**Background**

Homes in warm regions often have one ceiling outlet in the living room or bedroom, and it has to serve for both cooling and light. We need a ceiling fan with a built-in light for rooms of about 20 m². People sleep and read under it, and they want it to look like furniture rather than a machine.

**Goals**

- Sweep between 1.1 and 1.5 m.
- Top speed of at least 180 rpm and lowest speed of 80 rpm or less, in both directions.
- A dimmable main light for the room, with a lamp of at most 20 W.
- At most 100 W in all, from 220 to 240 V at 50 or 60 Hz.
- No hum or ticking that can be heard from a bed at the lowest speed.
- The light's cover comes off by hand, without tools, for cleaning.
- The electronics can be changed while the fan hangs.

**Constraints**

- The wall switch only feeds the fan. A stock 433.92 MHz radio handset, packed with it, sets speed, direction and light.
- It fixes to two M6 points in the ceiling, 70 to 120 mm apart.
- Under a 2.7 m ceiling, everything that moves stays at least 2.3 m above the floor.
- It hangs plumb from ceilings that slope by up to 10°.
- Mass at most 9 kg.
- The suspension bears four times the fan's weight. A second, separate hold catches the fan if its hanging at the ceiling fails.
- Dry indoor rooms, up to 40 °C.
- Household fan safety to IEC 60335-2-80.
- 30,000 a year.

The designer's answer:

**What the brief asks in numbers**

- Allowing 8 kg, the suspension must bear 4 × 8 × 9.81 = 314 N. I use 320 N.
- The moving parts may hang at most 400 mm below the ceiling.
- I set the top speed at 210 rpm, which is 22 rad/s. I estimate that the blades ask for 1.0 to 1.7 N m there, still to be tested. The motor is sized for 1.9 N m, or 42 W at the shaft.

**Design decisions**

1. **Sweep of 1,320 mm, three blades.** Torque grows with about the fifth power of the sweep. A 1.5 m fan would ask for 1.9 times as much: up to 2.4 N m even at 180 rpm, and so a larger motor. Five blades of about 0.47 kg would add 0.9 kg and use up the mass limit.

2. **A 170 mm rod, not a flush mount.**
   - On a 10° slope the ceiling comes down 116 mm at the blade tips. Without the rod, the tips would pass about 18 mm from it. With the rod they clear it by about 190 mm.
   - The rod also gives the drum room to slide up by about 105 mm. It needs 88 mm to clear the power supply, so a rod 20 mm shorter would fail.

3. **A ball in a conical seat.**
   - A 48 mm ball of glass-filled nylon lies in a 3 mm steel bracket and lets the rod hang plumb. The bracket's side opening lets the rod in.
   - A tab in the ball's slot takes the motor's reaction and keeps the leads from twisting. At about 21.5 mm from the axis, 1.9 N m is 88 N. On a level ceiling, weight alone holds the ball against about 108 N, even towards the opening. On a 10° slope with the opening downhill, the tab pushes level on the plumb ball and only about 72 × tan 46° = 75 N remain, less than the 88 N, so the installer never turns the opening downhill: half a turn of the plate puts it uphill. The closed side of the seat then lies downhill, where weight holds about 72 × tan 50° = 86 N, so friction must add the last 2 N. Weight alone is too little to keep a fan from falling, so a 3 mm steel keeper closes the opening once the ball hangs, which costs the installer one more step. It lies on the bracket, 0.5 mm from the ball, and two M3 screws hold it from below. The lowered canopy leaves about 100 mm for a short screwdriver; once raised, its floor is 0.55 mm below the screw heads and keeps them from backing out.

4. **A slow brushless motor that drives the blades directly.**
   - A capacitor motor would run straight from the mains. With a 250 rpm field, though, it loses 68% of its rotor power as slip at 80 rpm, and it tends to hum when its voltage is chopped. A fast motor with gears adds noise and wear.
   - I choose nine teeth and twelve ferrite magnets outside a 140 mm stator, 22 mm high. The gap's shear stress is 1.9 / (2π × 0.07² × 0.022) = 2.8 kPa, which is modest for ferrite.
   - Crowned teeth and bevelled magnets reduce cogging. The gap is 0.6 mm at the middle of each tooth.

5. **A fixed hollow shaft.** The rotor turns round it on a 6202 and a 6201 bearing, and the light hangs from its lower end without slip rings. Phase and lamp leads share its 7 mm bore. A set screw stands in a groove, so that reversing cannot unscrew the shaft from the coupling.

6. **24 V below the flange.** A bought 90 W supply and the drive board sit on a steel flange inside the drum. Mains stays above the flange, and the shaft carries only 24 V. In the canopy, the 109 × 52 mm supply would need a diameter of about 180 mm beside the bracket, against 146 mm now. The motor bridge loses about 2 W. Its pad, squeezed to 4.4 mm, adds 2 × 0.0044 / (3 × 0.0004) = 7 K.

7. **Solid pine blades, screwed straight to the rotor.** Carved wood gives the furniture look and needs no metal arms. Each root is 19 mm thick and held by three M6 screws. The screws tighten on steel sleeves, while rubber washers, squeezed by 0.5 mm, press on the wood and follow it as it shrinks.

8. **A light that opens by a twist.** Thirty-six LEDs on a ring board draw 18 W, and their heat goes into the steel pan. The opal polycarbonate diffuser turns 10° onto four catches. The pan's top is 4 mm below the blades, and its sunk middle takes the light plate.

**Making 30,000 a year**

- **Canopy, drum, coupling cover, light pan:** deep-drawn DC01 steel, 0.6 or 0.8 mm, brushed and nickel-plated. Their walls never narrow towards the mouth and their corners are rounded.
- **Ceiling plate, bracket, keeper, flange, light plate, catches:** blanked or made in progressive dies. Tapped sheet must be thick enough for its thread.
- **Laminations:** 44 per fan, blanked from coated 0.5 mm strip, with bore and teeth cut in one stroke.
- **Rotor covers:** die-cast A380 with 3 mm walls and draft. Bearing pocket and ring seat are turned afterwards.
- **Shaft and rotor ring:** turned. Both shaft journals are ground in one holding.
- **Coupling:** cold-extruded, drilled, tapped and welded to the flange.
- **Rod:** sawn from 20 × 1.5 mm tube and cross-drilled.
- **Blades:** routed on both faces with the grain lengthwise, sanded and lacquered.
- **Ball, tray, insulators, magnet cage, diffuser:** injection-moulded with draft. The diffuser's slots need four slides.
- **Bought:** bearings, magnets, power supply, terminal block, pins, screws, sleeves, rubber parts, and safety rope with its hook and anchor.

**Putting it together**

1. Rivet the laminations, press the stack onto the shaft, add the insulators and wind the coils.
2. Press on the lower bearing and draw the leads out of the shaft's top.
3. Fit ring, cage and magnets to the bottom cover, and the upper bearing to the top cover. Close both round the stator with six M4 screws, which pass between the magnets.
4. Screw on the coupling with its flange and lock it. Fit and connect the electronics from above, then fit the drum.
5. Pin the rod, slide on coupling cover and canopy, and fit the ball.
6. Fit the light plate and blades.
7. Fix plate, bracket and rope hook to the ceiling, on a slope with the opening never downhill, hang the ball, screw on the keeper, hook on the rope, connect the leads and raise the canopy.
8. Twist on the pan, fit the LED board and twist on the diffuser.

**Check against the brief**

| Target | Verdict |
|---|---|
| Sweep 1.1 to 1.5 m | Met: 1.32 m |
| 180 rpm or more, 80 or less, both ways | Designed for 70 to 210 rpm; to be tested |
| Light at most 20 W | Designed for 18 W at the lamp; to be tested, as are dimming and whether it lights 20 m² |
| At most 100 W | To be tested; I expect about (60 + 18) / 0.88 = 89 W. The supply is named for 230 V only and must be ordered for 220 to 240 V at 50 and 60 Hz |
| No audible hum or ticking | To be tested |
| Cover off by hand | A 10° twist without tools; its force is to be tested |
| Electronics changed while hanging | To be tested: about 50 mm opens between flange and drum, which lets the 33.5 mm high supply out but is tight for a screwdriver |
| Handset and wall switch | Receiver on the drive board; range to be tested |
| M6 points 70 to 120 mm apart | Met: slot centres run from 35 to 60 mm off the middle, which covers the whole range |
| 2.3 m above the floor | Met: the lowest screw heads turn at 2.36 m |
| 10° slope | Met for the angle: the joint allows 15°, where the rod reaches 15.2 mm and the ball 16.5 mm of the canopy hole's 18.5 mm radius. With the opening downhill, weight holds only 75 N against 88 N at full torque, so the keeper and its screws must be worked out for that push, then tested. With the opening uphill, weight holds 86 N on the closed side, so the ball's hold at full torque is to be tested there too |
| At most 9 kg | Met: about 8.0 kg |
| Four times the weight | To be tested. Bracket about 137 MPa against a yield of 235; pins in shear 320 / (2 × 28) = 6 MPa. The spot welds, which are loaded in peel, are the open point |
| Second hold | Not yet met: a 2 mm rope from the coupling backs up rod, ball and bracket only if the installer adds a hook in the ceiling. A closed hook with its own ceiling anchor must therefore be packed with the fan, and the jerk of a fall through the rope's slack has to be worked out for rope, hook and anchor |
| 40 °C rooms, IEC 60335-2-80 | To be tested |

**Trade-offs that I accept**

- The blades' pitch is only 8 to 10° between 300 and 570 mm from the axis. At the widest point, 12° would need a board about 41 mm thick instead of 38 mm, so some airflow is given up. Whether the rest cools a 20 m² room has to be measured.
- The motor can give more torque than the blades may ask for, so the controller limits the speed to 210 rpm.
- The rope does not back up the shaft, its thread or the upper bearing. At 320 N the shaft's thinnest section above the motor, 43 mm², sees only 7 MPa, but wobble could tire it. All three must pass an endurance run with one blade out of balance, and then bear the 320 N.
- The LED board is FR4, which conducts heat poorly. LED temperature has to be measured.

The model that follows shows both boards bare, without LEDs or receiver, and leaves out the handset. It doesn't have the hook yet, as the jerk has to set its size first. The hook and the jerk hold up the fan's release, and so do the ball's hold at full torque and the shaft's endurance run.

design.py (build123d, millimetres) builds the pieces and their assembly, and ends with product, the parts list, where each made piece names the folder of its shop programs. Its other words: bodies: what moves as one, the first standing still; joins: how the copies of a body hold; joints: a tree, each at 0 in the pose drawn; lifts_off: kept on by its weight, or free to be pulled out; cables: drawn only; order: each copy with the way it comes from, and how far; show: about six seconds of the product at work; stands: false if it is held, hung or bolted down; mounted: what a wall, door or bench holds; in_place: wound, tied or threaded where it sits; carries: the load of its use; yearly: how many are made in a year; spec: the ratings, loads, sizes and flows of such a product; turn: leaves its place by turning; aside: pushed off its place meanwhile; tolerances: datums, sizes and fits that matter, by piece. Part 1 of 2:

FILE: design.py
"""Ceiling fan, 132 cm: three carved blades on a brushless outer-rotor motor, with an LED light."""
import math

from build123d import *


# Heights above the diffuser's face
PAN_RIM, PAN_TOP, BLADE_Z, DRUM_RIM, DRUM_TOP, CANOPY_Z, BALL_Z, CEILING = 48, 82, 86, 127, 221, 367, 385, 428
CLEAR = {3: 3.4, 4: 4.5, 6: 6.6, 10: 10.5}
DRAFT, CAST_DRAFT = 1, 3
WELD_NUT, PILOT_H = {3: (7.5, 2.45, 4.5), 4: (9, 2.95, 6)}, 0.55  # DIN 929: across flats, height over the sheet, hole for the pilot

# Blades; their sanded edges are drawn sharp
SWEEP, BLADES, TIP_R, TIP_CORNER, SEAM = 1320, 3, 80, 40, 1.2
BLADE_ROWS = [  # x, half width; leading edge: top, bottom; crown; trailing edge: top, bottom; hollow: y of its ridge, fullness
    (48, 83, 21, 1, 21, 21, 0, -80, 0.3),
    (62, 76.5, 25, 15, 21.5, 19.5, 0, -48, 6),
    (80, 70, 29, 23, 22.5, 17.5, 0, -14, 11),
    (105, 63, 31.5, 26, 24.5, 14.5, 0, 17, 16),
    (145, 59, 32, 26.5, 27.5, 11, 0, 42, 21),
    (205, 64, 32, 26.5, 30, 9, 0, 58, 24),
    (290, 75, 33, 27.5, 32, 9.5, 1.5, 72, 26),
    (390, 81, 34, 28.5, 34, 11.5, 3.5, 78, 27.5),
    (490, 79, 35.5, 30, 35.5, 12.5, 4.5, 76, 29),
    (570, 72, 37, 31.5, 37, 12.5, 4.5, 69, 30.5),
    (625, 58, 38, 32, 38, 13, 5, 55, 31),
    (662, 38, 38, 32, 38, 16, 8, 35, 31),
]
ROOT_T, ROOT_HOLE, ROOT_SEAT, SINK_D, SINK_DEPTH = 19, 64, 159, 22, 7
BLADE_HOLE, BLADE_SCREWS = 10, [(44, -28), (62, 0), (44, 28)]
SLEEVE_D, SLEEVE_L, SLEEVE_T, DAMPER_BORE, DAMPER_D, DAMPER_T = 9, 14.5, 1, 8.5, 20, 3  # the screws seat on sleeves; rubber, squeezed 0.5, presses the wood with 1 MPa

# Drawn shells; outer profiles as (radius, height, corner radius), mouth up
THIN, SHEET, SHELL_R = 0.6, 0.8, 3.2  # gauges
CANOPY_D, DRUM_D, PAN_D, CANOPY_HOLE = 146, 203, 212, 37
CANOPY = [(0, 0), (47, 0, 2.4), (53, 16.5, 2), (70.5, 26, 18), (70.5, 38.5, 1.5), (CANOPY_D / 2, 40.5, 2), (CANOPY_D / 2, CEILING - CANOPY_Z)]
KEY_R, KEY_TURN, KEY_EYE, HANGER_TURN = 28, 16, 8.5, -27
DISH, DISH_SLOPE, DRUM_DISH, PAN_DISH = 4, 7, 39, 77  # sunk middles of drum and pan
DRUM = [(0, DISH), (DRUM_DISH, DISH, 4), (DRUM_DISH + DISH_SLOPE, 0, 4), (DRUM_D / 2, 0, SHELL_R), (DRUM_D / 2, DRUM_TOP - DRUM_RIM)]
PAN = [(0, DISH), (PAN_DISH, DISH, 4), (PAN_DISH + DISH_SLOPE, 0, 4), (PAN_D / 2, 0, SHELL_R), (PAN_D / 2, PAN_TOP - PAN_RIM)]
COUPLING_COVER = [(0, 0), (26, 0, 10), (35, 26, 15), (35, 43)]
COVER_TOP = DRUM_TOP - DISH + COUPLING_COVER[-1][1] + 0.06  # with room for the trimmed rim's tolerance
COVER_HOLE, DRUM_HOLE, VENT_R, VENT_D, VENTS = 21, 44, 88, 7, 12  # the drum lifts over the clevis pin
DRUM_SCREWS, LOOSE_M3, SPACER_L = (48, 33), 3.7, 35
PAN_HOLE, PAN_SCREW_R, PAN_EYE, PAN_TURN = 24, 22, 9, 22

# Suspension
ROD_D, ROD_WALL, ROD_L, ROD_Z = 20, 1.5, 170, 225  # wall and ends
PIN_D, PIN_L, PIN_HOLE, PIN_END, CLIP_AT, SOCKET_R, SET_D, SET_L = 6, 35, 6.3, 12, 30.5, ROD_D / 2 + 0.2, 4, 8
BALL_R, BALL_LOW, BALL_TOP, BALL_WALL, POCKET_LOW = 24, -19.5, 8, 3, -14
BALL_SLOT, SLOT_FLOOR, BALL_BORE, BORE_DRAFT = 13, 14.5, 20.8, 0.6
CEILING_T, CROSS_L, CABLE_HOLE, BLOCK_PAD = 3, 136, 24, (41, 54)
SLOT_PITCH, CEILING_PITCH = (70, 120), 88.9  # for M6 anchors, or a fan box with its screws 2 3/4 or 3 1/2 inch apart
BRACKET_T, BRACKET_W, ARM_X, FOOT_X, TAB_W, TAB_X, TAB_NOSE, WINDOW_W, WINDOW = 3, 40, 39, 63, 12, 19, 1.5, 19, (9.5, 38)
SEAT_SLOPE, SEAT_HOLE, SEAT_RIM, SEAT_GAP = 60, 40, 31, 21
KEEPER_R, KEEPER_Y, KEEPER_SCREWS = 23, 15, [(-15, 22.5), (15, 22.5)]  # clear of the ball; the canopy's floor keeps the screws in
BLOCK_AT, BLOCK_PITCH, BLOCK_W, BLOCK_T, EARTH_AT = (-31, -41), 8, 17, 7, (-10, 18)  # the terminals face down, behind the bracket
BRACKET_Z, FOOT_Z = CANOPY_Z + THIN + WELD_NUT[4][1], CEILING - CEILING_T
COUPLING_Z, COUPLING_L, COUPLING_D, COLLAR_D, PILOT_R, PILOT_L, SOCKET_Z = 175, 79, 29, 34, 7.6, 15, 30
LOCK_Z, EXIT_Z, ANCHOR_Z, GRIP_Z = 185, 210.5, 220, 248  # the shaft's set screw, lead exits, the rope's pin, the rod's set screw
EXIT_D, ANCHOR_D, ANCHOR_L, ROPE_D = 9, 5, 28, 2
NOSE_R, NOSE_L = 10.6, 5.7  # the coupling's nose keeps the upper bearing on its seat
FLANGE_T, FLANGE, FLANGE_CORNER, FLANGE_EARTH = 2, (144, 160), 30, (58, -16)  # it lies between all leads and the rotor
FLANGE_WINDOW_D, FLANGE_WINDOWS = 36, [(-22, 49), (22, 49), (-16, -52)]  # under supply and tray
FLANGE_TOP = DRUM_TOP - DISH - SHEET - SPACER_L
FLANGE_Z = FLANGE_TOP - FLANGE_T
COUPLING = [(0, PILOT_L), (PILOT_R, PILOT_L), (PILOT_R, -NOSE_L, 0.5), (NOSE_R, -NOSE_L, 0.5), (NOSE_R, 0, 0.5), (COLLAR_D / 2, 0, 0.5),
            (COLLAR_D / 2, FLANGE_Z - COUPLING_Z), (COUPLING_D / 2, FLANGE_Z - COUPLING_Z), (COUPLING_D / 2, COUPLING_L, 0.5),
            (SOCKET_R, COUPLING_L, 0.5), (SOCKET_R, SOCKET_Z, 0.5), (0, SOCKET_Z)]

# Motor: nine teeth, twelve poles, 0.6 air gap; about 1.9 N m at 210 rpm from 24 V and 3.4 A peak; the drive limits it to 3.5 A
TEETH, STATOR_D, STATOR_BORE, YOKE_X, SHOE_X, TOOTH_W, SHOE_W = 9, 140, 18, 36, 63, 10, 38
LAMINATION_T, LAMINATIONS, STATOR_Z, LINER, LINER_PLAY, LINER_GAP, COIL_BUILD = 0.5, 44, 133, 1.2, 0.15, 1, 6.5
STACK, RIVET_D, RIVET_R, YOKE_HOLE, YOKE_HOLE_R = LAMINATIONS * LAMINATION_T, 4, 26, 15, 21
RING_D, RING_BORE, RING_H, POLES, MAGNET_T, MAGNET_H, GLUE = 159, 152, 34, 12, 5.3, 30, 0.1
CROWN_R, MAGNET_ARC, MAGNET_BEVEL = 51, 23, 2  # crowned teeth and bevelled magnets keep cogging under 0.04 N m
CAGE_BORE, CAGE_D, CAGE_T, GATE_FLAT, FINGER, FINGER_H, FINGER_Y, PEG_Y = 135, RING_BORE - 0.4, 2, 75.3, (3.6, 1.6), 18, 3.5, 5.9
RING_Z, ROTOR_Z, ROTOR_TOP, ROTOR_D = 128, BLADE_Z + ROOT_T, 172, 166
CAST_WALL, REGISTER, REGISTER_PLAY, CAST_STOCK, TIE_R, TIES, TIE_L, TIE_THREAD, BOSS_H = 3, 4, 0.06, 0.5, 73.4, 6, 50, 8, 13
RIB = [(2.6, -1), (2.6, -0.05), (1.4, 0.05, 0.8), (1.2, 4, 0.6)]  # half section of the covers' ribs
UPPER_BEARING, LOWER_BEARING, WAVE_GAP = (15, 35, 11), (12, 32, 10), 2  # 6202 and 6201, each tight on one ring only
UPPER_Z, LOWER_Z = ROTOR_TOP - CAST_WALL - UPPER_BEARING[2], ROTOR_Z + CAST_WALL + WAVE_GAP
TOP_COVER = (ROTOR_TOP - RING_Z - RING_H, UPPER_BEARING[1] - 0.02, 15)  # ring seat, N7 bore for the 6202, hub height
BOTTOM_COVER = (RING_Z - ROTOR_Z, LOWER_BEARING[1] + 0.02, 16)  # the 6201 slides in a G7 bore
SHAFT_Z, SHAFT_TOP, SHAFT_D, SPIGOT_D, SHAFT_BORE, PORT_D, COIL_PORT = 70, COUPLING_Z + SOCKET_Z, 20, 14.8, 7, 6.5, 127.5
GROOVE_D, GROOVE_W = 11.8, SET_D + 0.2
SHAFT = [  # diameter and top of each step
    (10, 90),  # M10 x 1 lamp thread
    (11.8, LOWER_Z - 1), (12.01, LOWER_Z + LOWER_BEARING[2]), (17, 122), (SHAFT_D, STATOR_Z),
    (STATOR_BORE + 0.1, UPPER_Z),  # knurled
    (14.99, ROTOR_TOP - 2),  # the 6202 slides on by hand
    (SPIGOT_D, LOCK_Z - GROOVE_W / 2), (GROOVE_D, LOCK_Z + GROOVE_W / 2),  # the set screw stands in this groove, so the thread can't back out
    (SPIGOT_D, COUPLING_Z + PILOT_L), (10.2, COUPLING_Z + PILOT_L + 2.5),
    (12, SHAFT_TOP),  # M12 x 1.25
]

# Electrics
SUPPLY_SIZE, SUPPLY_Y, SUPPLY_HOLES, SUPPLY_EAR = (109, 52, 33.5), 49, [(-49, 16.5), (49, -16.5)], 6
MAINS_D, LEAD_CLAMP, CLAMP_BORE, CLAMP_T, CLAMP_REACH = 2.4, (44, -8.5), 5.2, 1.2, 8.5  # three leads H05V-K 0.75
BOARD, BOARD_T, BOARD_Y, BOARD_HOLES, TRAY_WALL, TRAY_H, STANDOFF = (88, 50), 1.6, -52, (79, 41), 1.6, 10, 4.4
BRIDGE_AT, GAP_PAD, GAP_PAD_T = (22, 3), 20, 5  # the bridge's heat goes through this pad into the flange
PLUGS = {"power": (-12, 18, 180), "motor": (9, -0.96, 90), "lamp": (36.2, -3.5, 180), "aerial": (-40, -5.4, 0)}  # first pin and turn
LED_D, LED_HOLE, LED_SCREW_R, LED_PLUG_R, PAD_T, LIGHT_PLATE_D, PLATE_T = 148, 60, 55, 41, 0.3, 58, 4
PAN_FLOOR = PAN_TOP - DISH - SHEET

# Diffuser and its bayonet
DIFFUSER_D, DIFFUSER_H, DIFFUSER_WALL, HOOK_H, SLOT_H, DETENT, TWIST = 209, 74, 2, 3, 1.3, 0.6, 10
DIFFUSER = [(0, 0), (103.5, 0, 10), (DIFFUSER_D / 2, DIFFUSER_H)]
CATCHES, CATCH_W, CATCH_T, CATCH_HEEL, CATCH_LEG, CATCH_TIP = 4, 12, 1, 86, 98, 104.6
CATCH_DROP = PAN_TOP - SHEET - DIFFUSER_H + HOOK_H

UP, HUNG = (Align.CENTER, Align.CENTER, Align.MIN), (Align.CENTER, Align.CENTER, Align.MAX)
FLIP, ALONG_X, ALONG_Y = Rot(180, 0, 0), Rot(0, 90, 0), Rot(-90, 0, 0)


def around(count, radius=0, z=0, start=0):
    """Places evenly round the fan's axis, each with its x outward."""
    return [Rot(0, 0, start + 360 * k / count) * Pos(radius, 0, z) for k in range(count)]


def lean(height, angle=DRAFT):
    return height * math.tan(math.radians(angle))


def profile(*corners, plane=Plane.XZ):
    """A face through corners (u, v), rounded where a radius follows."""
    with BuildSketch(plane) as sketch:
        Polygon(*[corner[:2] for corner in corners], align=None)
        for u, v, *radius in corners:
            if radius:
                fillet(sketch.vertices().sort_by_distance((u, v))[0], *radius)
    return sketch.sketch


def cup(corners, wall):
    with BuildPart() as shell:
        revolve(profile(*corners, (0, corners[-1][1])))
        offset(amount=-wall, openings=shell.faces().sort_by(Axis.Z)[-1])
    return shell.part


def ring(bore, outside, height):
    with BuildPart() as part:
        Cylinder(outside / 2, height, align=UP)
        Hole(bore / 2)
    return part.part


def keyholes(radius, eye, turn, angles):
    with BuildSketch() as sketch:
        for angle in angles:
            with BuildLine(mode=Mode.PRIVATE):
                track = CenterArc((0, 0), radius, angle - turn, turn)
            SlotArc(track, CLEAR[4])
            with Locations(track @ 0):
                Circle(eye / 2)
    return sketch.sketch


def make_ceiling_plate():
    with BuildPart() as plate:
        with BuildSketch() as plan:
            with PolarLocations(0, 2, angular_range=180):
                Rectangle(CROSS_L, BRACKET_W)
            Rectangle(*BLOCK_PAD, align=Align.MAX)
            fillet(plan.vertices(), 6)
            with PolarLocations(sum(SLOT_PITCH) / 4, 2, 90):
                SlotCenterToCenter((SLOT_PITCH[1] - SLOT_PITCH[0]) / 2, CLEAR[6], mode=Mode.SUBTRACT)
        extrude(amount=CEILING_T)
        Hole(CABLE_HOLE / 2)
        with Locations(BLOCK_AT), GridLocations(0, BLOCK_PITCH, 1, 2):
            Hole(3 / 2)
    return plate.part


def seat_radius(z):
    """Of the cone that the ball lies in, at a height in the bracket."""
    slope = math.radians(SEAT_SLOPE)
    return (BALL_R - (BALL_Z - BRACKET_Z - z) * math.cos(slope)) / math.sin(slope)


def make_hanger_bracket():
    t, top, tab = BRACKET_T, FOOT_Z - BRACKET_Z, BALL_Z - BRACKET_Z - BRACKET_T / 2
    with BuildPart() as bracket:
        extrude(profile((0, 0), (ARM_X + t, 0, 2 * t), (ARM_X + t, top - t, t), (FOOT_X, top - t), (FOOT_X, top),
                        (ARM_X, top, 2 * t), (ARM_X, t, t), (0, t)), BRACKET_W / 2, both=True)
        fillet(bracket.edges().filter_by(Axis.Z).group_by(Axis.X)[-1], 6)
        mirror(about=Plane.YZ)
        Cylinder(SEAT_RIM, t, align=UP)
        with Locations((0, 0, t)):
            CounterSinkHole(SEAT_HOLE / 2, seat_radius(t), counter_sink_angle=180 - 2 * SEAT_SLOPE)
        with Locations((0, SEAT_RIM / 2, 0)):  # the rod's way in
            Box(SEAT_GAP, SEAT_RIM, t, align=UP, mode=Mode.SUBTRACT)
        with BuildSketch(Plane.YZ.offset(ARM_X)), Locations((0, WINDOW[0])):
            RectangleRounded(WINDOW_W, WINDOW[1] - WINDOW[0], t / 2, align=(Align.CENTER, Align.MIN))
        extrude(amount=t, mode=Mode.SUBTRACT)
        # The tab stands in the ball's slot and takes the motor's torque; its round nose finds the slot
        extrude(profile((ARM_X, WINDOW[0]), (ARM_X + t, WINDOW[0]), (ARM_X + t, tab + t, 1.8 * t), (TAB_X, tab + t),
                        (TAB_X, tab), (ARM_X, tab, 0.8 * t)), TAB_W / 2, both=True)
        fillet(bracket.edges().filter_by(Axis.Z).sort_by_distance((TAB_X, 0, tab))[:2], TAB_NOSE)
        with BuildSketch(Plane.YZ.offset(-ARM_X)), Locations(EARTH_AT):
            Circle(4 / 2)
        extrude(amount=-t, mode=Mode.SUBTRACT)
        with PolarLocations(KEY_R, 2):
            Cylinder(WELD_NUT[4][2] / 2, t, align=UP, mode=Mode.SUBTRACT)
        with Locations(*KEEPER_SCREWS):
            Cylinder(CLEAR[3] / 2, t, align=UP, mode=Mode.SUBTRACT)
    return bracket.part


def make_keeper():
    """It closes the rod's way into the bracket once the ball hangs."""
    with BuildPart() as keeper:
        with BuildSketch() as plan:
            Circle(SEAT_RIM)
            Circle(KEEPER_R, mode=Mode.SUBTRACT)
            with Locations((0, KEEPER_Y)):
                Rectangle(2 * SEAT_RIM, SEAT_RIM, align=(Align.CENTER, Align.MIN), mode=Mode.INTERSECT)
            fillet(plan.vertices(), 2)
        extrude(amount=BRACKET_T)
        with Locations(*KEEPER_SCREWS):
            Hole(3 / 2)
    return keeper.part


def make_hanger_ball():
    height, sleeve, inner, pin = BALL_TOP - BALL_LOW, BALL_BORE / 2 + BALL_WALL, BALL_R - BALL_WALL, ROD_Z + ROD_L - PIN_END - BALL_Z
    with BuildPart() as pockets:
        Sphere(inner, arc_size2=0, align=HUNG)
        Cone(inner, inner + lean(BALL_TOP), BALL_TOP, align=UP)
        split(bisect_by=Plane.XY.offset(POCKET_LOW))
        with BuildSketch(Plane.XY.offset(BALL_LOW)):  # sleeve, ribs and the cheeks of the slot
            Circle(sleeve + lean(height))
            with PolarLocations(BALL_R / 2, 4):
                Rectangle(BALL_R, BALL_WALL)
            Rectangle(BALL_R, BALL_SLOT + 2 * BALL_WALL, align=(Align.MIN, Align.CENTER))
        extrude(amount=height + 1, taper=DRAFT, mode=Mode.SUBTRACT)
    with BuildPart() as bore:  # the rod screw draws the rod tight against its flat side
        with Locations((0, 0, BALL_LOW)):
            Cone(BALL_BORE / 2, BALL_BORE / 2 + lean(height, BORE_DRAFT), height, align=UP)
        split(bisect_by=Plane.YZ.rotated((0, BORE_DRAFT, 0)).offset(ROD_D / 2), keep=Keep.BOTTOM)
    with BuildPart() as ball:
        Sphere(BALL_R, arc_size2=0, align=HUNG)
        Cone(BALL_R, BALL_R + lean(BALL_TOP), BALL_TOP, align=UP)
        split(bisect_by=Plane.XY.offset(BALL_LOW))
        add([pockets.part, bore.part], mode=Mode.SUBTRACT)
        with BuildSketch(Plane.XY.offset(BALL_LOW)), Locations((SLOT_FLOOR + lean(BALL_LOW), 0)):
            Rectangle(BALL_R, BALL_SLOT - 2 * lean(BALL_LOW), align=(Align.MIN, Align.CENTER))
        extrude(amount=height + 1, taper=DRAFT, mode=Mode.SUBTRACT)
        with BuildSketch(Plane.XY.offset(pin)):  # the pin's bed
            Rectangle(PIN_D, PIN_L + 1)
        extrude(amount=height, taper=-2 * DRAFT, mode=Mode.SUBTRACT)
        with Locations(Pos(0, 0, pin) * ALONG_Y):
            Cylinder(PIN_D / 2, PIN_L + 1, mode=Mode.SUBTRACT)
        with Locations(ALONG_X):
            Cylinder(LOOSE_M3 / 2, BALL_R, align=UP, mode=Mode.SUBTRACT)
    return ball.part


def make_canopy():
    with BuildPart() as canopy:
        add(cup(CANOPY, THIN))
        Hole(CANOPY_HOLE / 2)
        extrude(keyholes(KEY_R, KEY_EYE, KEY_TURN, (0, 180)), THIN, mode=Mode.SUBTRACT)
    return canopy.part


def make_downrod():
    with BuildPart() as rod:
        add(ring(ROD_D - 2 * ROD_WALL, ROD_D, ROD_L))
        with Locations(*[Pos(0, 0, z) * ALONG_Y for z in (PIN_END, ROD_L - PIN_END)]):
            Hole(PIN_HOLE / 2)
        with Locations(Pos(0, 0, BALL_Z - ROD_Z) * ALONG_X):
            Cylinder(3 / 2, ROD_D, align=UP, mode=Mode.SUBTRACT)  # M3 for the rod screw
    return rod.part


def make_coupling():
    with BuildPart() as coupling:
        revolve(profile(*COUPLING))
        Hole(SHAFT[-1][0] / 2)
        with Locations(Pos(0, 0, ROD_Z + PIN_END - COUPLING_Z) * ALONG_Y):
            Hole(PIN_HOLE / 2)
        for z, d in ((EXIT_Z, EXIT_D), (ANCHOR_Z, ANCHOR_D)):
            with Locations(Pos(0, 0, z - COUPLING_Z) * ALONG_X):
                Hole(d / 2)
        with Locations(*[(0, 0, z - COUPLING_Z) for z in (LOCK_Z, GRIP_Z)]):
            Cylinder(SET_D / 2, COLLAR_D, rotation=(0, -90, 0), align=UP, mode=Mode.SUBTRACT)
    return coupling.part


def make_flange():
    with BuildPart() as flange:
        with BuildSketch():
            RectangleRounded(*FLANGE, FLANGE_CORNER)
        extrude(amount=FLANGE_T)
        Hole(COUPLING_D / 2 + 0.15)
        with Locations(*FLANGE_WINDOWS):
            Hole(FLANGE_WINDOW_D / 2)
        with Locations(FLANGE_EARTH):
            Hole(4 / 2)
        with Locations(*GridLocations(*DRUM_SCREWS, 2, 2), Pos(LEAD_CLAMP)):
            Hole(3 / 2)
        with Locations((0, SUPPLY_Y)), Locations(*SUPPLY_HOLES):
            Hole(3 / 2)
        with Locations((0, BOARD_Y)), GridLocations(*BOARD_HOLES, 2, 2):
            Hole(3 / 2)
    return flange.part


def make_coupling_cover():
    with BuildPart() as cover:
        add(cup(COUPLING_COVER, THIN))
        Hole(COVER_HOLE / 2)
    return cover.part


def make_drum():
    with BuildPart() as drum:
        add(cup(DRUM, SHEET))
        Hole(DRUM_HOLE / 2)
        with GridLocations(*DRUM_SCREWS, 2, 2):
            Hole(LOOSE_M3 / 2)
        with PolarLocations(VENT_R, VENTS):
            Hole(VENT_D / 2)
    return drum.part


def make_shaft():
    tops = [top - SHAFT_Z for _, top in SHAFT]
    with BuildPart() as shaft:
        revolve(profile((0, 0), *[(d / 2, z) for (d, _), span in zip(SHAFT, zip([0] + tops, tops)) for z in span], (0, tops[-1])))
        rims = shaft.edges().filter_by(GeomType.CIRCLE).sort_by(Axis.Z)
        chamfer([rims[0], rims[-1]], 0.8)
        Hole(SHAFT_BORE / 2)
        with Locations(Pos(0, 0, COIL_PORT - SHAFT_Z) * ALONG_Y):
            Cylinder(PORT_D / 2, SHAFT_D, align=UP, mode=Mode.SUBTRACT)
    return shaft.part

def make_lamination():
    with BuildSketch() as tooth:
        with Locations(Pos(STATOR_D / 2 - CROWN_R, 0) * Rot(0, 0, 180)):
            Circle(CROWN_R)
        with Locations((SHOE_X, 0)):
            Rectangle(10, SHOE_W, align=(Align.MIN, Align.CENTER), mode=Mode.INTERSECT)
            Rectangle(SHOE_X - YOKE_X + 1, TOOTH_W, align=(Align.MAX, Align.CENTER))
    with BuildPart() as lamination:
        with BuildSketch() as plan:
            RegularPolygon(YOKE_X, TEETH, major_radius=False, rotation=180 / TEETH)
            with PolarLocations(0, TEETH):
                add(tooth.sketch)
            fillet(plan.vertices().filter_by(lambda corner: abs(corner.Y) > 1), 0.5)
        extrude(amount=LAMINATION_T)
        Hole(STATOR_BORE / 2)
        with PolarLocations(RIVET_R, 3):
            Hole(RIVET_D / 2 + 0.05)
        with PolarLocations(YOKE_HOLE_R, 6, 30):
            Hole(YOKE_HOLE / 2)
    return lamination.part


def make_insulator():
    """Nine half bobbins on one ring; z = 0 lies on the stack."""
    inner, outer, tooth = YOKE_X + LINER_PLAY, SHOE_X - LINER_PLAY, TOOTH_W + 2 * LINER_PLAY
    with BuildSketch() as cheeks:
        RegularPolygon(inner + LINER, TEETH, major_radius=False, rotation=180 / TEETH)
        RegularPolygon(inner, TEETH, major_radius=False, rotation=180 / TEETH, mode=Mode.SUBTRACT)
        with PolarLocations(outer - LINER / 2, TEETH):
            Rectangle(LINER, 30)
    with BuildSketch() as deck:
        add(cheeks.sketch)
        with PolarLocations((inner + outer) / 2, TEETH):
            Rectangle(outer - inner - LINER, tooth + 2 * LINER)
    with BuildSketch() as skirts:
        add(deck.sketch)
        with PolarLocations((inner + outer) / 2, TEETH):
            Rectangle(outer - inner + 2, tooth, mode=Mode.SUBTRACT)
    with BuildPart() as insulator:
        extrude(deck.sketch, LINER)
        extrude(cheeks.sketch.moved(Pos(0, 0, LINER)), COIL_BUILD + 0.5, taper=DRAFT)
        extrude(skirts.sketch, (LINER_GAP - STACK) / 2, taper=DRAFT)
    return insulator.part

def make_coil():
    wide, high = TOOTH_W + 2 * (LINER + LINER_PLAY), STACK + 2 * LINER
    with BuildPart() as coil:
        with BuildSketch(Plane.YZ):
            RectangleRounded(wide + 2 * COIL_BUILD, high + 2 * COIL_BUILD, COIL_BUILD)
            Rectangle(wide, high, mode=Mode.SUBTRACT)
        extrude(amount=(SHOE_X - YOKE_X) / 2 - LINER - LINER_PLAY, both=True)
    return coil.part


def make_rotor_ring():
    with BuildPart() as part:
        add(ring(RING_BORE, RING_D - REGISTER_PLAY, RING_H))
        chamfer(part.edges().filter_by(GeomType.CIRCLE).sort_by(SortBy.RADIUS)[-2:], 0.5)
    return part.part


def make_magnet():
    back = RING_BORE / 2 - GLUE
    with BuildPart() as magnet:
        revolve(profile((back - MAGNET_T, 0), (back, 0), (back, MAGNET_H), (back - MAGNET_T, MAGNET_H)), revolution_arc=MAGNET_ARC)
        chamfer(magnet.edges().filter_by(Axis.Z).sort_by_distance((0, 0, 0))[:2], MAGNET_BEVEL)
    return magnet.part


def make_magnet_cage():
    """The magnets stand on its ring, between its fingers; the cover screws pass between the fingers, and its pegs straddle two posts of the bottom cover."""
    with BuildPart() as cage:
        add(ring(CAGE_BORE, CAGE_D, CAGE_T))
        split(bisect_by=Plane.ZX.offset(GATE_FLAT), keep=Keep.BOTTOM)
        with BuildSketch(Plane.XY.offset(CAGE_T)), PolarLocations(TIE_R, POLES), GridLocations(0, 2 * FINGER_Y, 1, 2):
            Rectangle(*FINGER)
        extrude(amount=FINGER_H, taper=DRAFT / 2)
        with BuildSketch(), PolarLocations(TIE_R + 2, TIES):
            SlotCenterToCenter(4, CLEAR[4])
        extrude(amount=CAGE_T, mode=Mode.SUBTRACT)
        with PolarLocations(TIE_R - 0.5, 2), GridLocations(0, 2 * PEG_Y, 1, 2):
            Cone(1.4, 1.5, 3, align=HUNG)
    return cage.part


def cover_casting(seat, bore, hub, bosses=()):
    """An end cover as it leaves the die, outer face on z = 0, with stock in the bearing pocket and the ring's seat."""
    t, rim, side, ledge = CAST_WALL, ROTOR_D / 2, RING_D / 2 - CAST_STOCK, seat + CAST_STOCK
    pocket, slope, post = bore / 2 - CAST_STOCK / 2, lean(hub - t, CAST_DRAFT), 4 + lean(seat, CAST_DRAFT / 2)
    with BuildPart() as casting:
        revolve(profile((pocket - 3.5, 0), (side - lean(seat), 0, 2), (side, seat - t, 1), (rim - 0.3, seat - t, 1.5), (rim, seat + REGISTER),
                        (side + 0.2, seat + REGISTER), (side - 0.2, ledge, 0.6), (side - t + 0.4, ledge), (side - t + 0.4 - lean(seat, CAST_DRAFT), t, 1.5),
                        (pocket + t + slope, t, 1.5), (pocket + t, hub), (pocket, hub), (pocket - slope, t + CAST_STOCK, 0.8), (pocket - 3.2, t + CAST_STOCK)))
        for place in around(TIES, pocket + 2, t):
            extrude(place * profile(*RIB, *[(-u, *rest) for u, *rest in RIB[::-1]], plane=Plane.YZ), TIE_R - pocket - 4)
        with BuildSketch(Plane.XY.offset(t - 1)), PolarLocations(TIE_R, TIES):
            Circle(post)
            Rectangle(post, 2 * post, align=(Align.MIN, Align.CENTER))
        extrude(amount=ledge - t + 1, taper=CAST_DRAFT / 2)
        with PolarLocations(TIE_R, TIES):
            Cone(1.3 + lean(ledge, CAST_DRAFT / 2), 1.3, ledge, align=UP, mode=Mode.SUBTRACT)
        if bosses:
            with Locations(*bosses):
                Cone(6 + lean(BOSS_H, CAST_DRAFT), 6, BOSS_H, align=UP)
                Cone(1.6, 1.6 + lean(BOSS_H, CAST_DRAFT), BOSS_H, align=UP, mode=Mode.SUBTRACT)
    return casting.part


def cover_cuts(seat, bore, hub):
    with BuildPart() as cuts:
        with Locations((0, 0, CAST_WALL)):
            Cylinder(bore / 2, hub, align=UP)
        with Locations((0, 0, hub - 0.6)):
            Cone(bore / 2, bore / 2 + 1, 1, align=UP)
        with Locations((0, 0, seat)):
            add(ring(2 * TIE_R - 14, RING_D, REGISTER))
    return cuts.part


BLADE_PLACES = around(BLADES, start=90)
BLADE_BOSSES = [place * Pos(hole) for place in BLADE_PLACES for hole in BLADE_SCREWS]


def make_top_cover():
    with BuildPart() as cover:
        add(cover_casting(*TOP_COVER))
        add(cover_cuts(*TOP_COVER), mode=Mode.SUBTRACT)
        with PolarLocations(TIE_R, TIES):
            Hole(CLEAR[4] / 2)
    return cover.part


def make_bottom_cover():
    with BuildPart() as cover:
        add(cover_casting(*BOTTOM_COVER, BLADE_BOSSES))
        add(cover_cuts(*BOTTOM_COVER), mode=Mode.SUBTRACT)
        with Locations(*around(TIES, TIE_R, BOTTOM_COVER[0])):
            Hole(4 / 2, TIE_THREAD)
            Hole(3.3 / 2)
        with Locations(*BLADE_BOSSES):
            Hole(6 / 2)
    return cover.part


def blade_body():
    """The carved length of a blade, from the end of its seams to just past its tip. The leading edge is on -y."""
    with BuildPart() as body:
        for x, half, lead_top, lead_low, crown, trail_top, trail_low, ridge, belly in BLADE_ROWS:
            span = ridge + half
            with BuildSketch(Plane.YZ.offset(x)):
                with BuildLine():
                    back = Bezier((-half, lead_top), (0.6 * half, crown), (0.95 * half, crown), (half, trail_top))
                    hollow = Bezier((ridge, trail_low), (ridge - 0.25 * span, belly), (ridge - 0.35 * span, belly), (-half, lead_low))
                    Polyline(back @ 1, (half, trail_low), hollow @ 0)
                    Line(hollow @ 1, back @ 0)
                make_face()
        loft()
    return body.part


def make_blade():
    with BuildPart() as blade:
        add(blade_body())
        extrude(blade.faces().sort_by(Axis.X)[0], BLADE_ROWS[0][0])
        for side in (1, -1):
            split(bisect_by=Plane.YZ.rotated((0, 0, side * (90 - 180 / BLADES))).offset(SEAM / 2))
        with BuildSketch(Plane.XY.offset(-1)), Locations((SWEEP / 2 - TIP_R, 0)):
            Rectangle(2 * TIP_R, 3 * TIP_R, align=(Align.MIN, Align.CENTER))
            Circle(TIP_R, mode=Mode.SUBTRACT)
        extrude(amount=50, mode=Mode.SUBTRACT)
        fillet(blade.edges().filter_by(lambda edge: edge.length < 10).sort_by_distance((SWEEP / 2, -TIP_R, 50))[0], TIP_CORNER)
        Hole(ROOT_HOLE / 2)
        with Locations((0, 0, ROOT_T)):
            Cylinder(ROOT_SEAT / 2, ROOT_T, align=UP, mode=Mode.SUBTRACT)
        with Locations(*[Pos(hole) * FLIP for hole in BLADE_SCREWS]):
            CounterBoreHole(BLADE_HOLE / 2, SINK_D / 2, SINK_DEPTH)
    return blade.part


def make_board_tray():
    with BuildPart() as tray:
        with BuildSketch():
            RectangleRounded(BOARD[0] + 1 + 2 * TRAY_WALL, BOARD[1] + 1 + 2 * TRAY_WALL, 3 + TRAY_WALL)
        extrude(amount=TRAY_H, taper=-DRAFT)
        with BuildSketch(Plane.XY.offset(TRAY_WALL)):
            RectangleRounded(BOARD[0] + 1, BOARD[1] + 1, 3)
        extrude(amount=TRAY_H, taper=-DRAFT, mode=Mode.SUBTRACT)
        with GridLocations(*BOARD_HOLES, 2, 2):
            Cone(3.4 + lean(STANDOFF), 3.4, STANDOFF, align=UP)
            Cone(CLEAR[3] / 2, CLEAR[3] / 2 + lean(STANDOFF), STANDOFF, align=UP, mode=Mode.SUBTRACT)
        fillet(tray.edges().filter_by_position(Axis.Z, TRAY_WALL - 0.1, TRAY_WALL + 0.1), 0.6)
        with BuildSketch(), Locations(BRIDGE_AT):
            RectangleRounded(GAP_PAD + 2, GAP_PAD + 2, 1)
        extrude(amount=STANDOFF, taper=-DRAFT, mode=Mode.SUBTRACT)
    return tray.part


def make_drive_board():
    with BuildPart() as board:
        with BuildSketch():
            RectangleRounded(*BOARD, 3)
        extrude(amount=BOARD_T)
        with GridLocations(*BOARD_HOLES, 2, 2):
            Hole(CLEAR[3] / 2)
    return board.part


def make_light_plate():
    with BuildPart() as plate:
        add(ring(CLEAR[10], LIGHT_PLATE_D, PLATE_T))
        with PolarLocations(PAN_SCREW_R, 3):
            Hole(4 / 2)
    return plate.part


def make_light_pan():
    with BuildPart() as pan:
        add(cup(PAN, SHEET))
        Hole(PAN_HOLE / 2)
        extrude(keyholes(PAN_SCREW_R, PAN_EYE, PAN_TURN, (120, 240)), DISH + SHEET, mode=Mode.SUBTRACT)
        with Locations((PAN_SCREW_R, 0)):
            Hole(CLEAR[4] / 2)
        with PolarLocations(LED_SCREW_R, 3, 60):
            Hole(WELD_NUT[3][2] / 2)
    return pan.part


def make_catch():
    t = CATCH_T
    with BuildPart() as catch:
        extrude(profile((CATCH_HEEL, 0), (CATCH_HEEL, -t), (CATCH_LEG, -t, t), (CATCH_LEG, -CATCH_DROP - t, 2 * t), (CATCH_TIP, -CATCH_DROP - t),
                        (CATCH_TIP, -CATCH_DROP), (CATCH_LEG + t, -CATCH_DROP, t), (CATCH_LEG + t, 0, 2 * t)), CATCH_W / 2, both=True)
        fillet(catch.edges().filter_by(Axis.Z).group_by(Axis.X)[-1], t)
    return catch.part


def make_led_board(thickness=BOARD_T):
    with BuildPart() as board:
        add(ring(LED_HOLE, LED_D, thickness))
        with PolarLocations(LED_SCREW_R, 3, 60):
            Hole(CLEAR[3] / 2)
    return board.part


def make_thermal_pad():
    return make_led_board(PAD_T)


def bayonet_slot():
    """Entry from the rim, detent, bed and end stop for one catch."""
    end, roof, travel = CATCH_W / 2 + 0.2, DIFFUSER_H - HOOK_H, lean(DIFFUSER_D / 2, TWIST)
    return profile((-end, roof), (-end, roof - SLOT_H), (end + 2, roof - SLOT_H), (travel - end, roof - 2), (travel + end + 1, roof - 2, 1),
                   (travel + end + 1, DIFFUSER_H), (travel - end - 1, DIFFUSER_H), (travel - end - 1, roof + 0.5), (end + 1, roof - DETENT), (end, roof),
                   plane=Plane.YZ.offset(CATCH_HEEL))


def make_diffuser():
    with BuildPart() as diffuser:
        add(cup(DIFFUSER, DIFFUSER_WALL))
        for place in around(CATCHES):
            extrude(place * bayonet_slot(), 30, mode=Mode.SUBTRACT)
    return diffuser.part


def make_screw(d, length, head=None):
    """Pan head with a cross recess; the button heads are drawn alike"""
    across, high = head or {3: (5.6, 2.4), 4: (8, 3.1), 6: (12, 4.6)}[d]
    with BuildPart() as screw:
        revolve(profile((0, -length), (d / 2, -length), (d / 2, 0), (across / 2, 0), (across / 2, high, 0.6 * high), (0, high)))
        with Locations((0, 0, high / 2)), PolarLocations(0, 2, angular_range=180):
            Box(d, d / 5, high, align=UP, mode=Mode.SUBTRACT)
    return screw.part


def make_set_screw():
    with BuildPart() as screw:
        Cylinder(SET_D / 2, SET_L, align=(Align.CENTER, Align.CENTER, Align.MAX))
        with BuildSketch():
            RegularPolygon(SET_D / 4, 6, major_radius=False)
        extrude(amount=-2.3, mode=Mode.SUBTRACT)
    return screw.part


def make_rivet():
    with BuildPart() as rivet:
        revolve(profile((0, -STACK / 2), (RIVET_D / 2, -STACK / 2), (RIVET_D / 2, 0), (3.5, 0), (3.5, 2.4, 2.3), (0, 2.4)))
        mirror(about=Plane.XY.offset(-STACK / 2))
    return rivet.part


def make_nut(d, flats, height, pilot=0):
    with BuildPart() as nut:
        with BuildSketch():
            RegularPolygon(flats / 2, 6, major_radius=False)
        extrude(amount=height)
        if pilot:
            Cylinder(pilot / 2 - 0.03, PILOT_H, align=HUNG)
        Hole(d / 2)
    return nut.part


def make_spacer():
    with BuildPart() as spacer:
        with BuildSketch():
            RegularPolygon(5.5 / 2, 6, major_radius=False)
        extrude(amount=SPACER_L)
        Cylinder(3 / 2, 6, align=HUNG)
        with Locations((0, 0, SPACER_L)):
            Hole(3 / 2, 8)
    return spacer.part


def make_sleeve():
    with BuildPart() as sleeve:
        Cylinder(DAMPER_D / 2, SLEEVE_T, align=UP)
        Cylinder(SLEEVE_D / 2, SLEEVE_L, align=HUNG)
        Hole(6.4 / 2)
    return sleeve.part


def make_anchor_pin():
    """A slotted spring pin, 5.4 across when free; drawn as fitted and without its slot"""
    with BuildPart() as pin:
        Cylinder(ANCHOR_D / 2 + 0.02, ANCHOR_L)
        chamfer(pin.edges().filter_by(GeomType.CIRCLE), 0.4)
        Hole(ANCHOR_D / 2 - 1)
    return pin.part


def make_ball_pin():
    with BuildPart() as pin:
        Cylinder(PIN_D / 2, PIN_L, align=UP)
        chamfer(pin.edges().filter_by(GeomType.CIRCLE), 0.6)
    return pin.part


def make_clevis_pin():
    with BuildPart() as pin:
        revolve(profile((0, -PIN_L), (PIN_D / 2, -PIN_L, 0.8), (PIN_D / 2, 0), (5, 0), (5, 2, 0.5), (0, 2)))
        with Locations((0, 0, -CLIP_AT)):
            add(ring(5, PIN_D, 0.75), mode=Mode.SUBTRACT)
    return pin.part


def make_clip():
    with BuildPart() as clip:
        add(ring(5, 11, 0.7))
        with Locations((4, 0)):
            Box(8, 4.1, 2, mode=Mode.SUBTRACT)
    return clip.part


def make_wave_washer():
    """3 high when free, it presses with about 25 N; drawn 0.2 higher than its gap"""
    with BuildPart() as washer:
        with BuildSketch(Plane.XZ):
            with BuildLine():
                low = Spline(*[(8 * k, (WAVE_GAP - 0.1) * (k % 2)) for k in range(-2, 3)], tangents=[(1, 0)] * 5)
                high = low.moved(Pos(0, 0.3))
                add(high)
                Line(low @ 0, high @ 0)
                Line(low @ 1, high @ 1)
            make_face()
        extrude(amount=16, both=True)
        add(ring(26, 31.5, 3).moved(Pos(0, 0, -0.4)), mode=Mode.INTERSECT)
    return washer.part


def make_earth_lug():
    with BuildPart() as lug:
        add(ring(4.3, 8, 0.8))
        with Locations((7, 0)):
            Box(8, 3, 0.8, align=UP)
        with Locations((9, 0)):
            Box(5, 3.4, 3, align=UP)
    return lug.part


def make_bush(hole, length=5):
    """A collared rubber bush, 0.4 tight in its hole."""
    with BuildPart() as bush:
        Cylinder(hole / 2 + 1, 1, align=UP)
        Cylinder(hole / 2 + 0.2, length, align=HUNG)
        Hole(hole / 2 - 0.7)
    return bush.part


def make_lead_clamp():
    with BuildPart() as clamp:
        with BuildSketch(Plane.YZ):
            with Locations((-4, 0)):
                Rectangle(CLAMP_REACH + 4, 2 * CLAMP_T, align=Align.MIN)
            with Locations((CLAMP_REACH, CLAMP_BORE / 2 + CLAMP_T)):
                Circle(CLAMP_BORE / 2 + CLAMP_T)
                Circle(CLAMP_BORE / 2, mode=Mode.SUBTRACT)
        extrude(amount=4, both=True)
        Hole(CLEAR[3] / 2)
    return clamp.part


def make_terminal_block():
    with BuildPart() as block:
        Box(BLOCK_W, 3 * BLOCK_PITCH - 2, BLOCK_T, align=UP)
        with GridLocations(10, BLOCK_PITCH, 2, 3):
            Cylinder(2.8, 13, align=UP)
        with GridLocations(0, BLOCK_PITCH, 1, 2):
            Hole(CLEAR[3] / 2)
    return block.part


def make_power_supply():
    length, width, height = SUPPLY_SIZE
    with BuildPart() as supply:
        Box(length, width, SUPPLY_EAR, align=UP)
        Box(length - 22, width, height, align=UP)
        Box(length - 1, 18, 18, align=UP)  # shrouded terminals: mains at +x, 24 V at -x
        with Locations(*SUPPLY_HOLES):
            Hole(CLEAR[3] / 2)
    return supply.part


def make_races(bore, outside, width):
    return ring(bore, bore + 6.4, width), ring(bore + 6.5, outside, width)


HANGER = Pos(0, 0, BRACKET_Z) * Rot(0, 0, HANGER_TURN)
FIXED = Rot(0, 0, HANGER_TURN)  # all that the ball's slot keeps in line with the bracket
BLOCK = FIXED * Pos(*BLOCK_AT, FOOT_Z) * FLIP
DECK = FIXED * Pos(0, 0, FLANGE_TOP)
STUDS = [HANGER * Pos(-ARM_X - BRACKET_T, *EARTH_AT) * Rot(0, -90, 0), DECK * Pos(FLANGE_EARTH) * Rot(0, 0, 90)]
SUPPLY, TRAY = DECK * Pos(0, SUPPLY_Y), DECK * Pos(0, BOARD_Y)
SPACERS = [DECK * place for place in GridLocations(*DRUM_SCREWS, 2, 2)]
LED = FIXED * Pos(0, 0, PAN_FLOOR) * FLIP
SET_SCREWS = [(ROD_D, GRIP_Z), (GROOVE_D, LOCK_Z)]
BUSHES = [Pos(0, 0, SHAFT_TOP), Pos(0, 0, SHAFT_Z) * FLIP, Pos(-VENT_R, 0, DRUM_TOP)]

if __name__ == "__main__":
    blade, lamination, insulator, coil, magnet = make_blade(), make_lamination(), make_insulator(), make_coil(), make_magnet()
    catch, lug, nut, set_screw, spacer, sleeve = make_catch(), make_earth_lug(), make_nut(10, 16, 5), make_set_screw(), make_spacer(), make_sleeve()
    short_m3, m3, m4, m6, tie = make_screw(3, 6), make_screw(3, 10), make_screw(4, 8), make_screw(6, 25), make_screw(4, TIE_L)
    (upper_inner, upper_outer), (lower_inner, lower_outer) = make_races(*UPPER_BEARING), make_races(*LOWER_BEARING)
    ceiling_holes = [place * FLIP for place in around(2, CEILING_PITCH / 2, FOOT_Z, HANGER_TURN + 90)]
    blade_holes = [Pos(0, 0, ROTOR_Z - SLEEVE_L) * place * FLIP for place in BLADE_BOSSES]
    assembly = Compound(children=[
        FIXED * Pos(0, 0, FOOT_Z) * make_ceiling_plate(),  # Ceiling plate-1
        HANGER * make_hanger_bracket(),  # Hanger bracket-1
        *[HANGER * place * FLIP * make_nut(4, *WELD_NUT[4]) for place in around(2, KEY_R)],  # Canopy nut
        HANGER * Pos(0, 0, BRACKET_T) * make_keeper(),  # Keeper-1
        *[HANGER * Pos(hole) * FLIP * short_m3 for hole in KEEPER_SCREWS],  # Keeper screw
        *[place * ring(6.4, 12, 1.6) for place in ceiling_holes],  # Ceiling washer
        *[place * Pos(0, 0, 1.6) * make_screw(6, 20) for place in ceiling_holes],  # Ceiling screw
        BLOCK * make_terminal_block(),  # Terminal block-1
        *[BLOCK * Pos(0, y * BLOCK_PITCH / 2, BLOCK_T) * m3 for y in (-1, 1)],  # Block screw
        *[place * Pos(0, 0, -t) * FLIP * make_screw(4, 10) for place, t in zip(STUDS, (BRACKET_T, FLANGE_T))],  # Earth screw
        *[place * ring(4.3, 8, 0.5) for place in STUDS],  # Earth washer
        *[place * Pos(0, 0, 0.5) * lug for place in STUDS],  # Earth lug
        *[place * Pos(0, 0, 1.3) * make_nut(4, 7, 3.2) for place in STUDS],  # Earth nut
        FIXED * Pos(0, 0, CANOPY_Z) * make_canopy(),  # Canopy-1

        *[place * FLIP * make_screw(4, 8, (7.6, 2.2)) for place in around(2, KEY_R, CANOPY_Z, HANGER_TURN)],  # Canopy screw
        FIXED * Pos(0, 0, BALL_Z) * Rot(0, -BORE_DRAFT, 0) * make_hanger_ball(),  # Hanger ball-1
        FIXED * Pos(0, -PIN_L / 2, ROD_Z + ROD_L - PIN_END) * ALONG_Y * make_ball_pin(),  # Ball pin-1
        FIXED * Pos(SLOT_FLOOR, 0, BALL_Z) * ALONG_X * short_m3,  # Rod screw-1
        FIXED * Pos(0, 0, ROD_Z) * make_downrod(),  # Downrod-1
        Pos(0, 0, ROD_Z + ROD_L) * make_bush(ROD_D - 2 * ROD_WALL),  # Rod bush-1
        FIXED * Pos(0, 0, COUPLING_Z) * make_coupling(),  # Coupling-1
        FIXED * Pos(0, 0, FLANGE_Z) * make_flange(),  # Flange-1
        FIXED * Pos(0, 0, ANCHOR_Z) * ALONG_X * make_anchor_pin(),  # Anchor pin-1
        *[place * ALONG_X * make_bush(EXIT_D) for place in around(2, COUPLING_D / 2, EXIT_Z, HANGER_TURN)],  # Exit grommet
        FIXED * Pos(0, COUPLING_D / 2, ROD_Z + PIN_END) * ALONG_Y * make_clevis_pin(),  # Clevis pin-1
        FIXED * Pos(0, COUPLING_D / 2 - CLIP_AT, ROD_Z + PIN_END) * ALONG_Y * make_clip(),  # Clip-1
        *[FIXED * Pos(-d / 2 - SET_L, 0, z) * Rot(0, -90, 0) * set_screw for d, z in SET_SCREWS],  # Set screw, thread lock

        Pos(0, 0, COVER_TOP) * FLIP * make_coupling_cover(),  # Coupling cover-1
        FIXED * Pos(0, 0, DRUM_TOP) * FLIP * make_drum(),  # Drum-1
        *[place * spacer for place in SPACERS],  # Drum spacer
        *[place * Pos(0, 0, SPACER_L + SHEET) * short_m3 for place in SPACERS],  # Drum screw
        SUPPLY * make_power_supply(),  # Power supply-1
        *[SUPPLY * Pos(*hole, SUPPLY_EAR) * m3 for hole in SUPPLY_HOLES],  # Supply screw
        DECK * Pos(LEAD_CLAMP) * make_lead_clamp(),  # Lead clamp-1
        DECK * Pos(*LEAD_CLAMP, 2 * CLAMP_T) * short_m3,  # Clamp screw-1
        TRAY * make_board_tray(),  # Board tray-1
        TRAY * Pos(BRIDGE_AT) * Box(GAP_PAD, GAP_PAD, GAP_PAD_T, align=UP),  # Gap pad-1
        TRAY * Pos(0, 0, STANDOFF) * make_drive_board(),  # Drive board-1
        *[TRAY * Pos(0, 0, STANDOFF + BOARD_T) * place * m3 for place in GridLocations(*BOARD_HOLES, 2, 2)],  # Board screw
        FIXED * Pos(0, 0, SHAFT_Z) * make_shaft(),  # Shaft-1
        *[FIXED * place * make_bush(SHAFT_BORE) for place in BUSHES],  # Grommet
        FIXED * Pos(0, SHAFT_D / 2, COIL_PORT) * ALONG_Y * make_bush(PORT_D, 6.5),  # Long grommet-1
        *[FIXED * Pos(0, 0, STATOR_Z + k * LAMINATION_T) * lamination for k in range(LAMINATIONS)],  # Lamination
        *[place * make_rivet() for place in around(3, RIVET_R, STATOR_Z + STACK, HANGER_TURN)],  # Stack rivet
        FIXED * Pos(0, 0, STATOR_Z + STACK) * insulator,  # Insulator-1
        FIXED * Pos(0, 0, STATOR_Z) * FLIP * insulator,  # Insulator-2
        *[place * coil for place in around(TEETH, (YOKE_X + SHOE_X) / 2, STATOR_Z + STACK / 2, HANGER_TURN)],  # Coil
        Pos(0, 0, UPPER_Z) * upper_inner,  # Upper bearing inner ring-1
        Pos(0, 0, UPPER_Z) * upper_outer,  # Upper bearing outer ring-1
        Pos(0, 0, LOWER_Z) * lower_inner,  # Lower bearing inner ring-1
        Pos(0, 0, LOWER_Z) * lower_outer,  # Lower bearing outer ring-1
        Pos(0, 0, LOWER_Z - WAVE_GAP) * make_wave_washer(),  # Wave washer-1
        Pos(0, 0, RING_Z) * make_rotor_ring(),  # Rotor ring-1
        Pos(0, 0, RING_Z) * make_magnet_cage(),  # Magnet cage-1
        *[place * magnet for place in around(POLES, 0, RING_Z + CAGE_T, (360 / POLES - MAGNET_ARC) / 2)],  # Magnet
        Pos(0, 0, ROTOR_Z) * make_bottom_cover(),  # Bottom cover-1
        Pos(0, 0, ROTOR_TOP) * FLIP * make_top_cover(),  # Top cover-1
        *[place * tie for place in around(TIES, TIE_R, ROTOR_TOP)],  # Cover screw, thread lock
        *[Pos(0, 0, BLADE_Z) * place * blade for place in BLADE_PLACES],  # Blade
        *[place * FLIP * ring(DAMPER_BORE, DAMPER_D, DAMPER_T) for place in blade_holes],  # Damping washer
        *[place * sleeve for place in blade_holes],  # Blade sleeve
        *[place * Pos(0, 0, SLEEVE_T) * m6 for place in blade_holes],  # Blade screw, thread lock
        Pos(0, 0, PAN_TOP - DISH + PLATE_T) * nut,  # Lamp nut-1
        FIXED * Pos(0, 0, PAN_TOP - DISH) * make_light_plate(),  # Light plate-1
        Pos(0, 0, PAN_TOP - DISH) * FLIP * ring(10.5, 18, 1),  # Lock washer-1
        Pos(0, 0, PAN_TOP - DISH - 1) * FLIP * nut,  # Lamp nut-2
        FIXED * Pos(0, 0, PAN_TOP) * FLIP * make_light_pan(),  # Light pan-1
        *[place * catch for place in around(CATCHES, 0, PAN_TOP - SHEET)],  # Catch
        *[LED * place * FLIP * make_nut(3, *WELD_NUT[3]) for place in around(3, LED_SCREW_R, -SHEET, 60)],  # Weld nut
        *[LED * place * m4 for place in around(3, PAN_SCREW_R)],  # Pan screw
        LED * make_thermal_pad(),  # Thermal pad-1
        LED * Pos(0, 0, PAD_T) * make_led_board(),  # LED board-1
        *[LED * place * short_m3 for place in around(3, LED_SCREW_R, PAD_T + BOARD_T, 60)],  # LED screw
        Pos(0, 0, 0) * make_diffuser(),  # Diffuser-1
    ])


def copies(*names):
    return [f"{name}-{k + 1}" for name in names for k in range(COUNTS.get(name, 1))]


def made(folder, material, finish, **more):
    return {"folder": folder, "material": material, "finish": finish, **more}


def bought(name, material, finish, **more):
    return {"bought": name, "material": material, "finish": finish, **more}


def fixed(point):
    return (FIXED * Pos(point)).position


def put(names, way=(0, 0, 1), travel=40, **more):
    return {"put": [names] if isinstance(names, str) else names, "from": fixed(way), "travel": travel, **more}


def twist_on(name, angle):
    return put(name, DOWN, turn={"at": [0, 0, 0], "axis": DOWN, "angle": angle})


def lead(finish, d, *corners):
    """A lead through corners, which are given in line with the bracket; it is eased round each of them."""
    through = []
    for k, (a, b) in enumerate(zip(map(fixed, corners), map(fixed, corners[1:]))):
        way, ease = (b - a).normalized(), min(3, (b - a).length / 3)
        for point in (a + way * ease * (k > 0), b - way * ease * (k < len(corners) - 2)):
            hung = point.Z < CANOPY_Z or math.hypot(point.X, point.Y) < ROD_D / 2 and point.Z < BALL_Z + BALL_R
            through.append(["fan" if hung else "mount", point, way])
    return {"d": d, "finish": finish, "through": through}
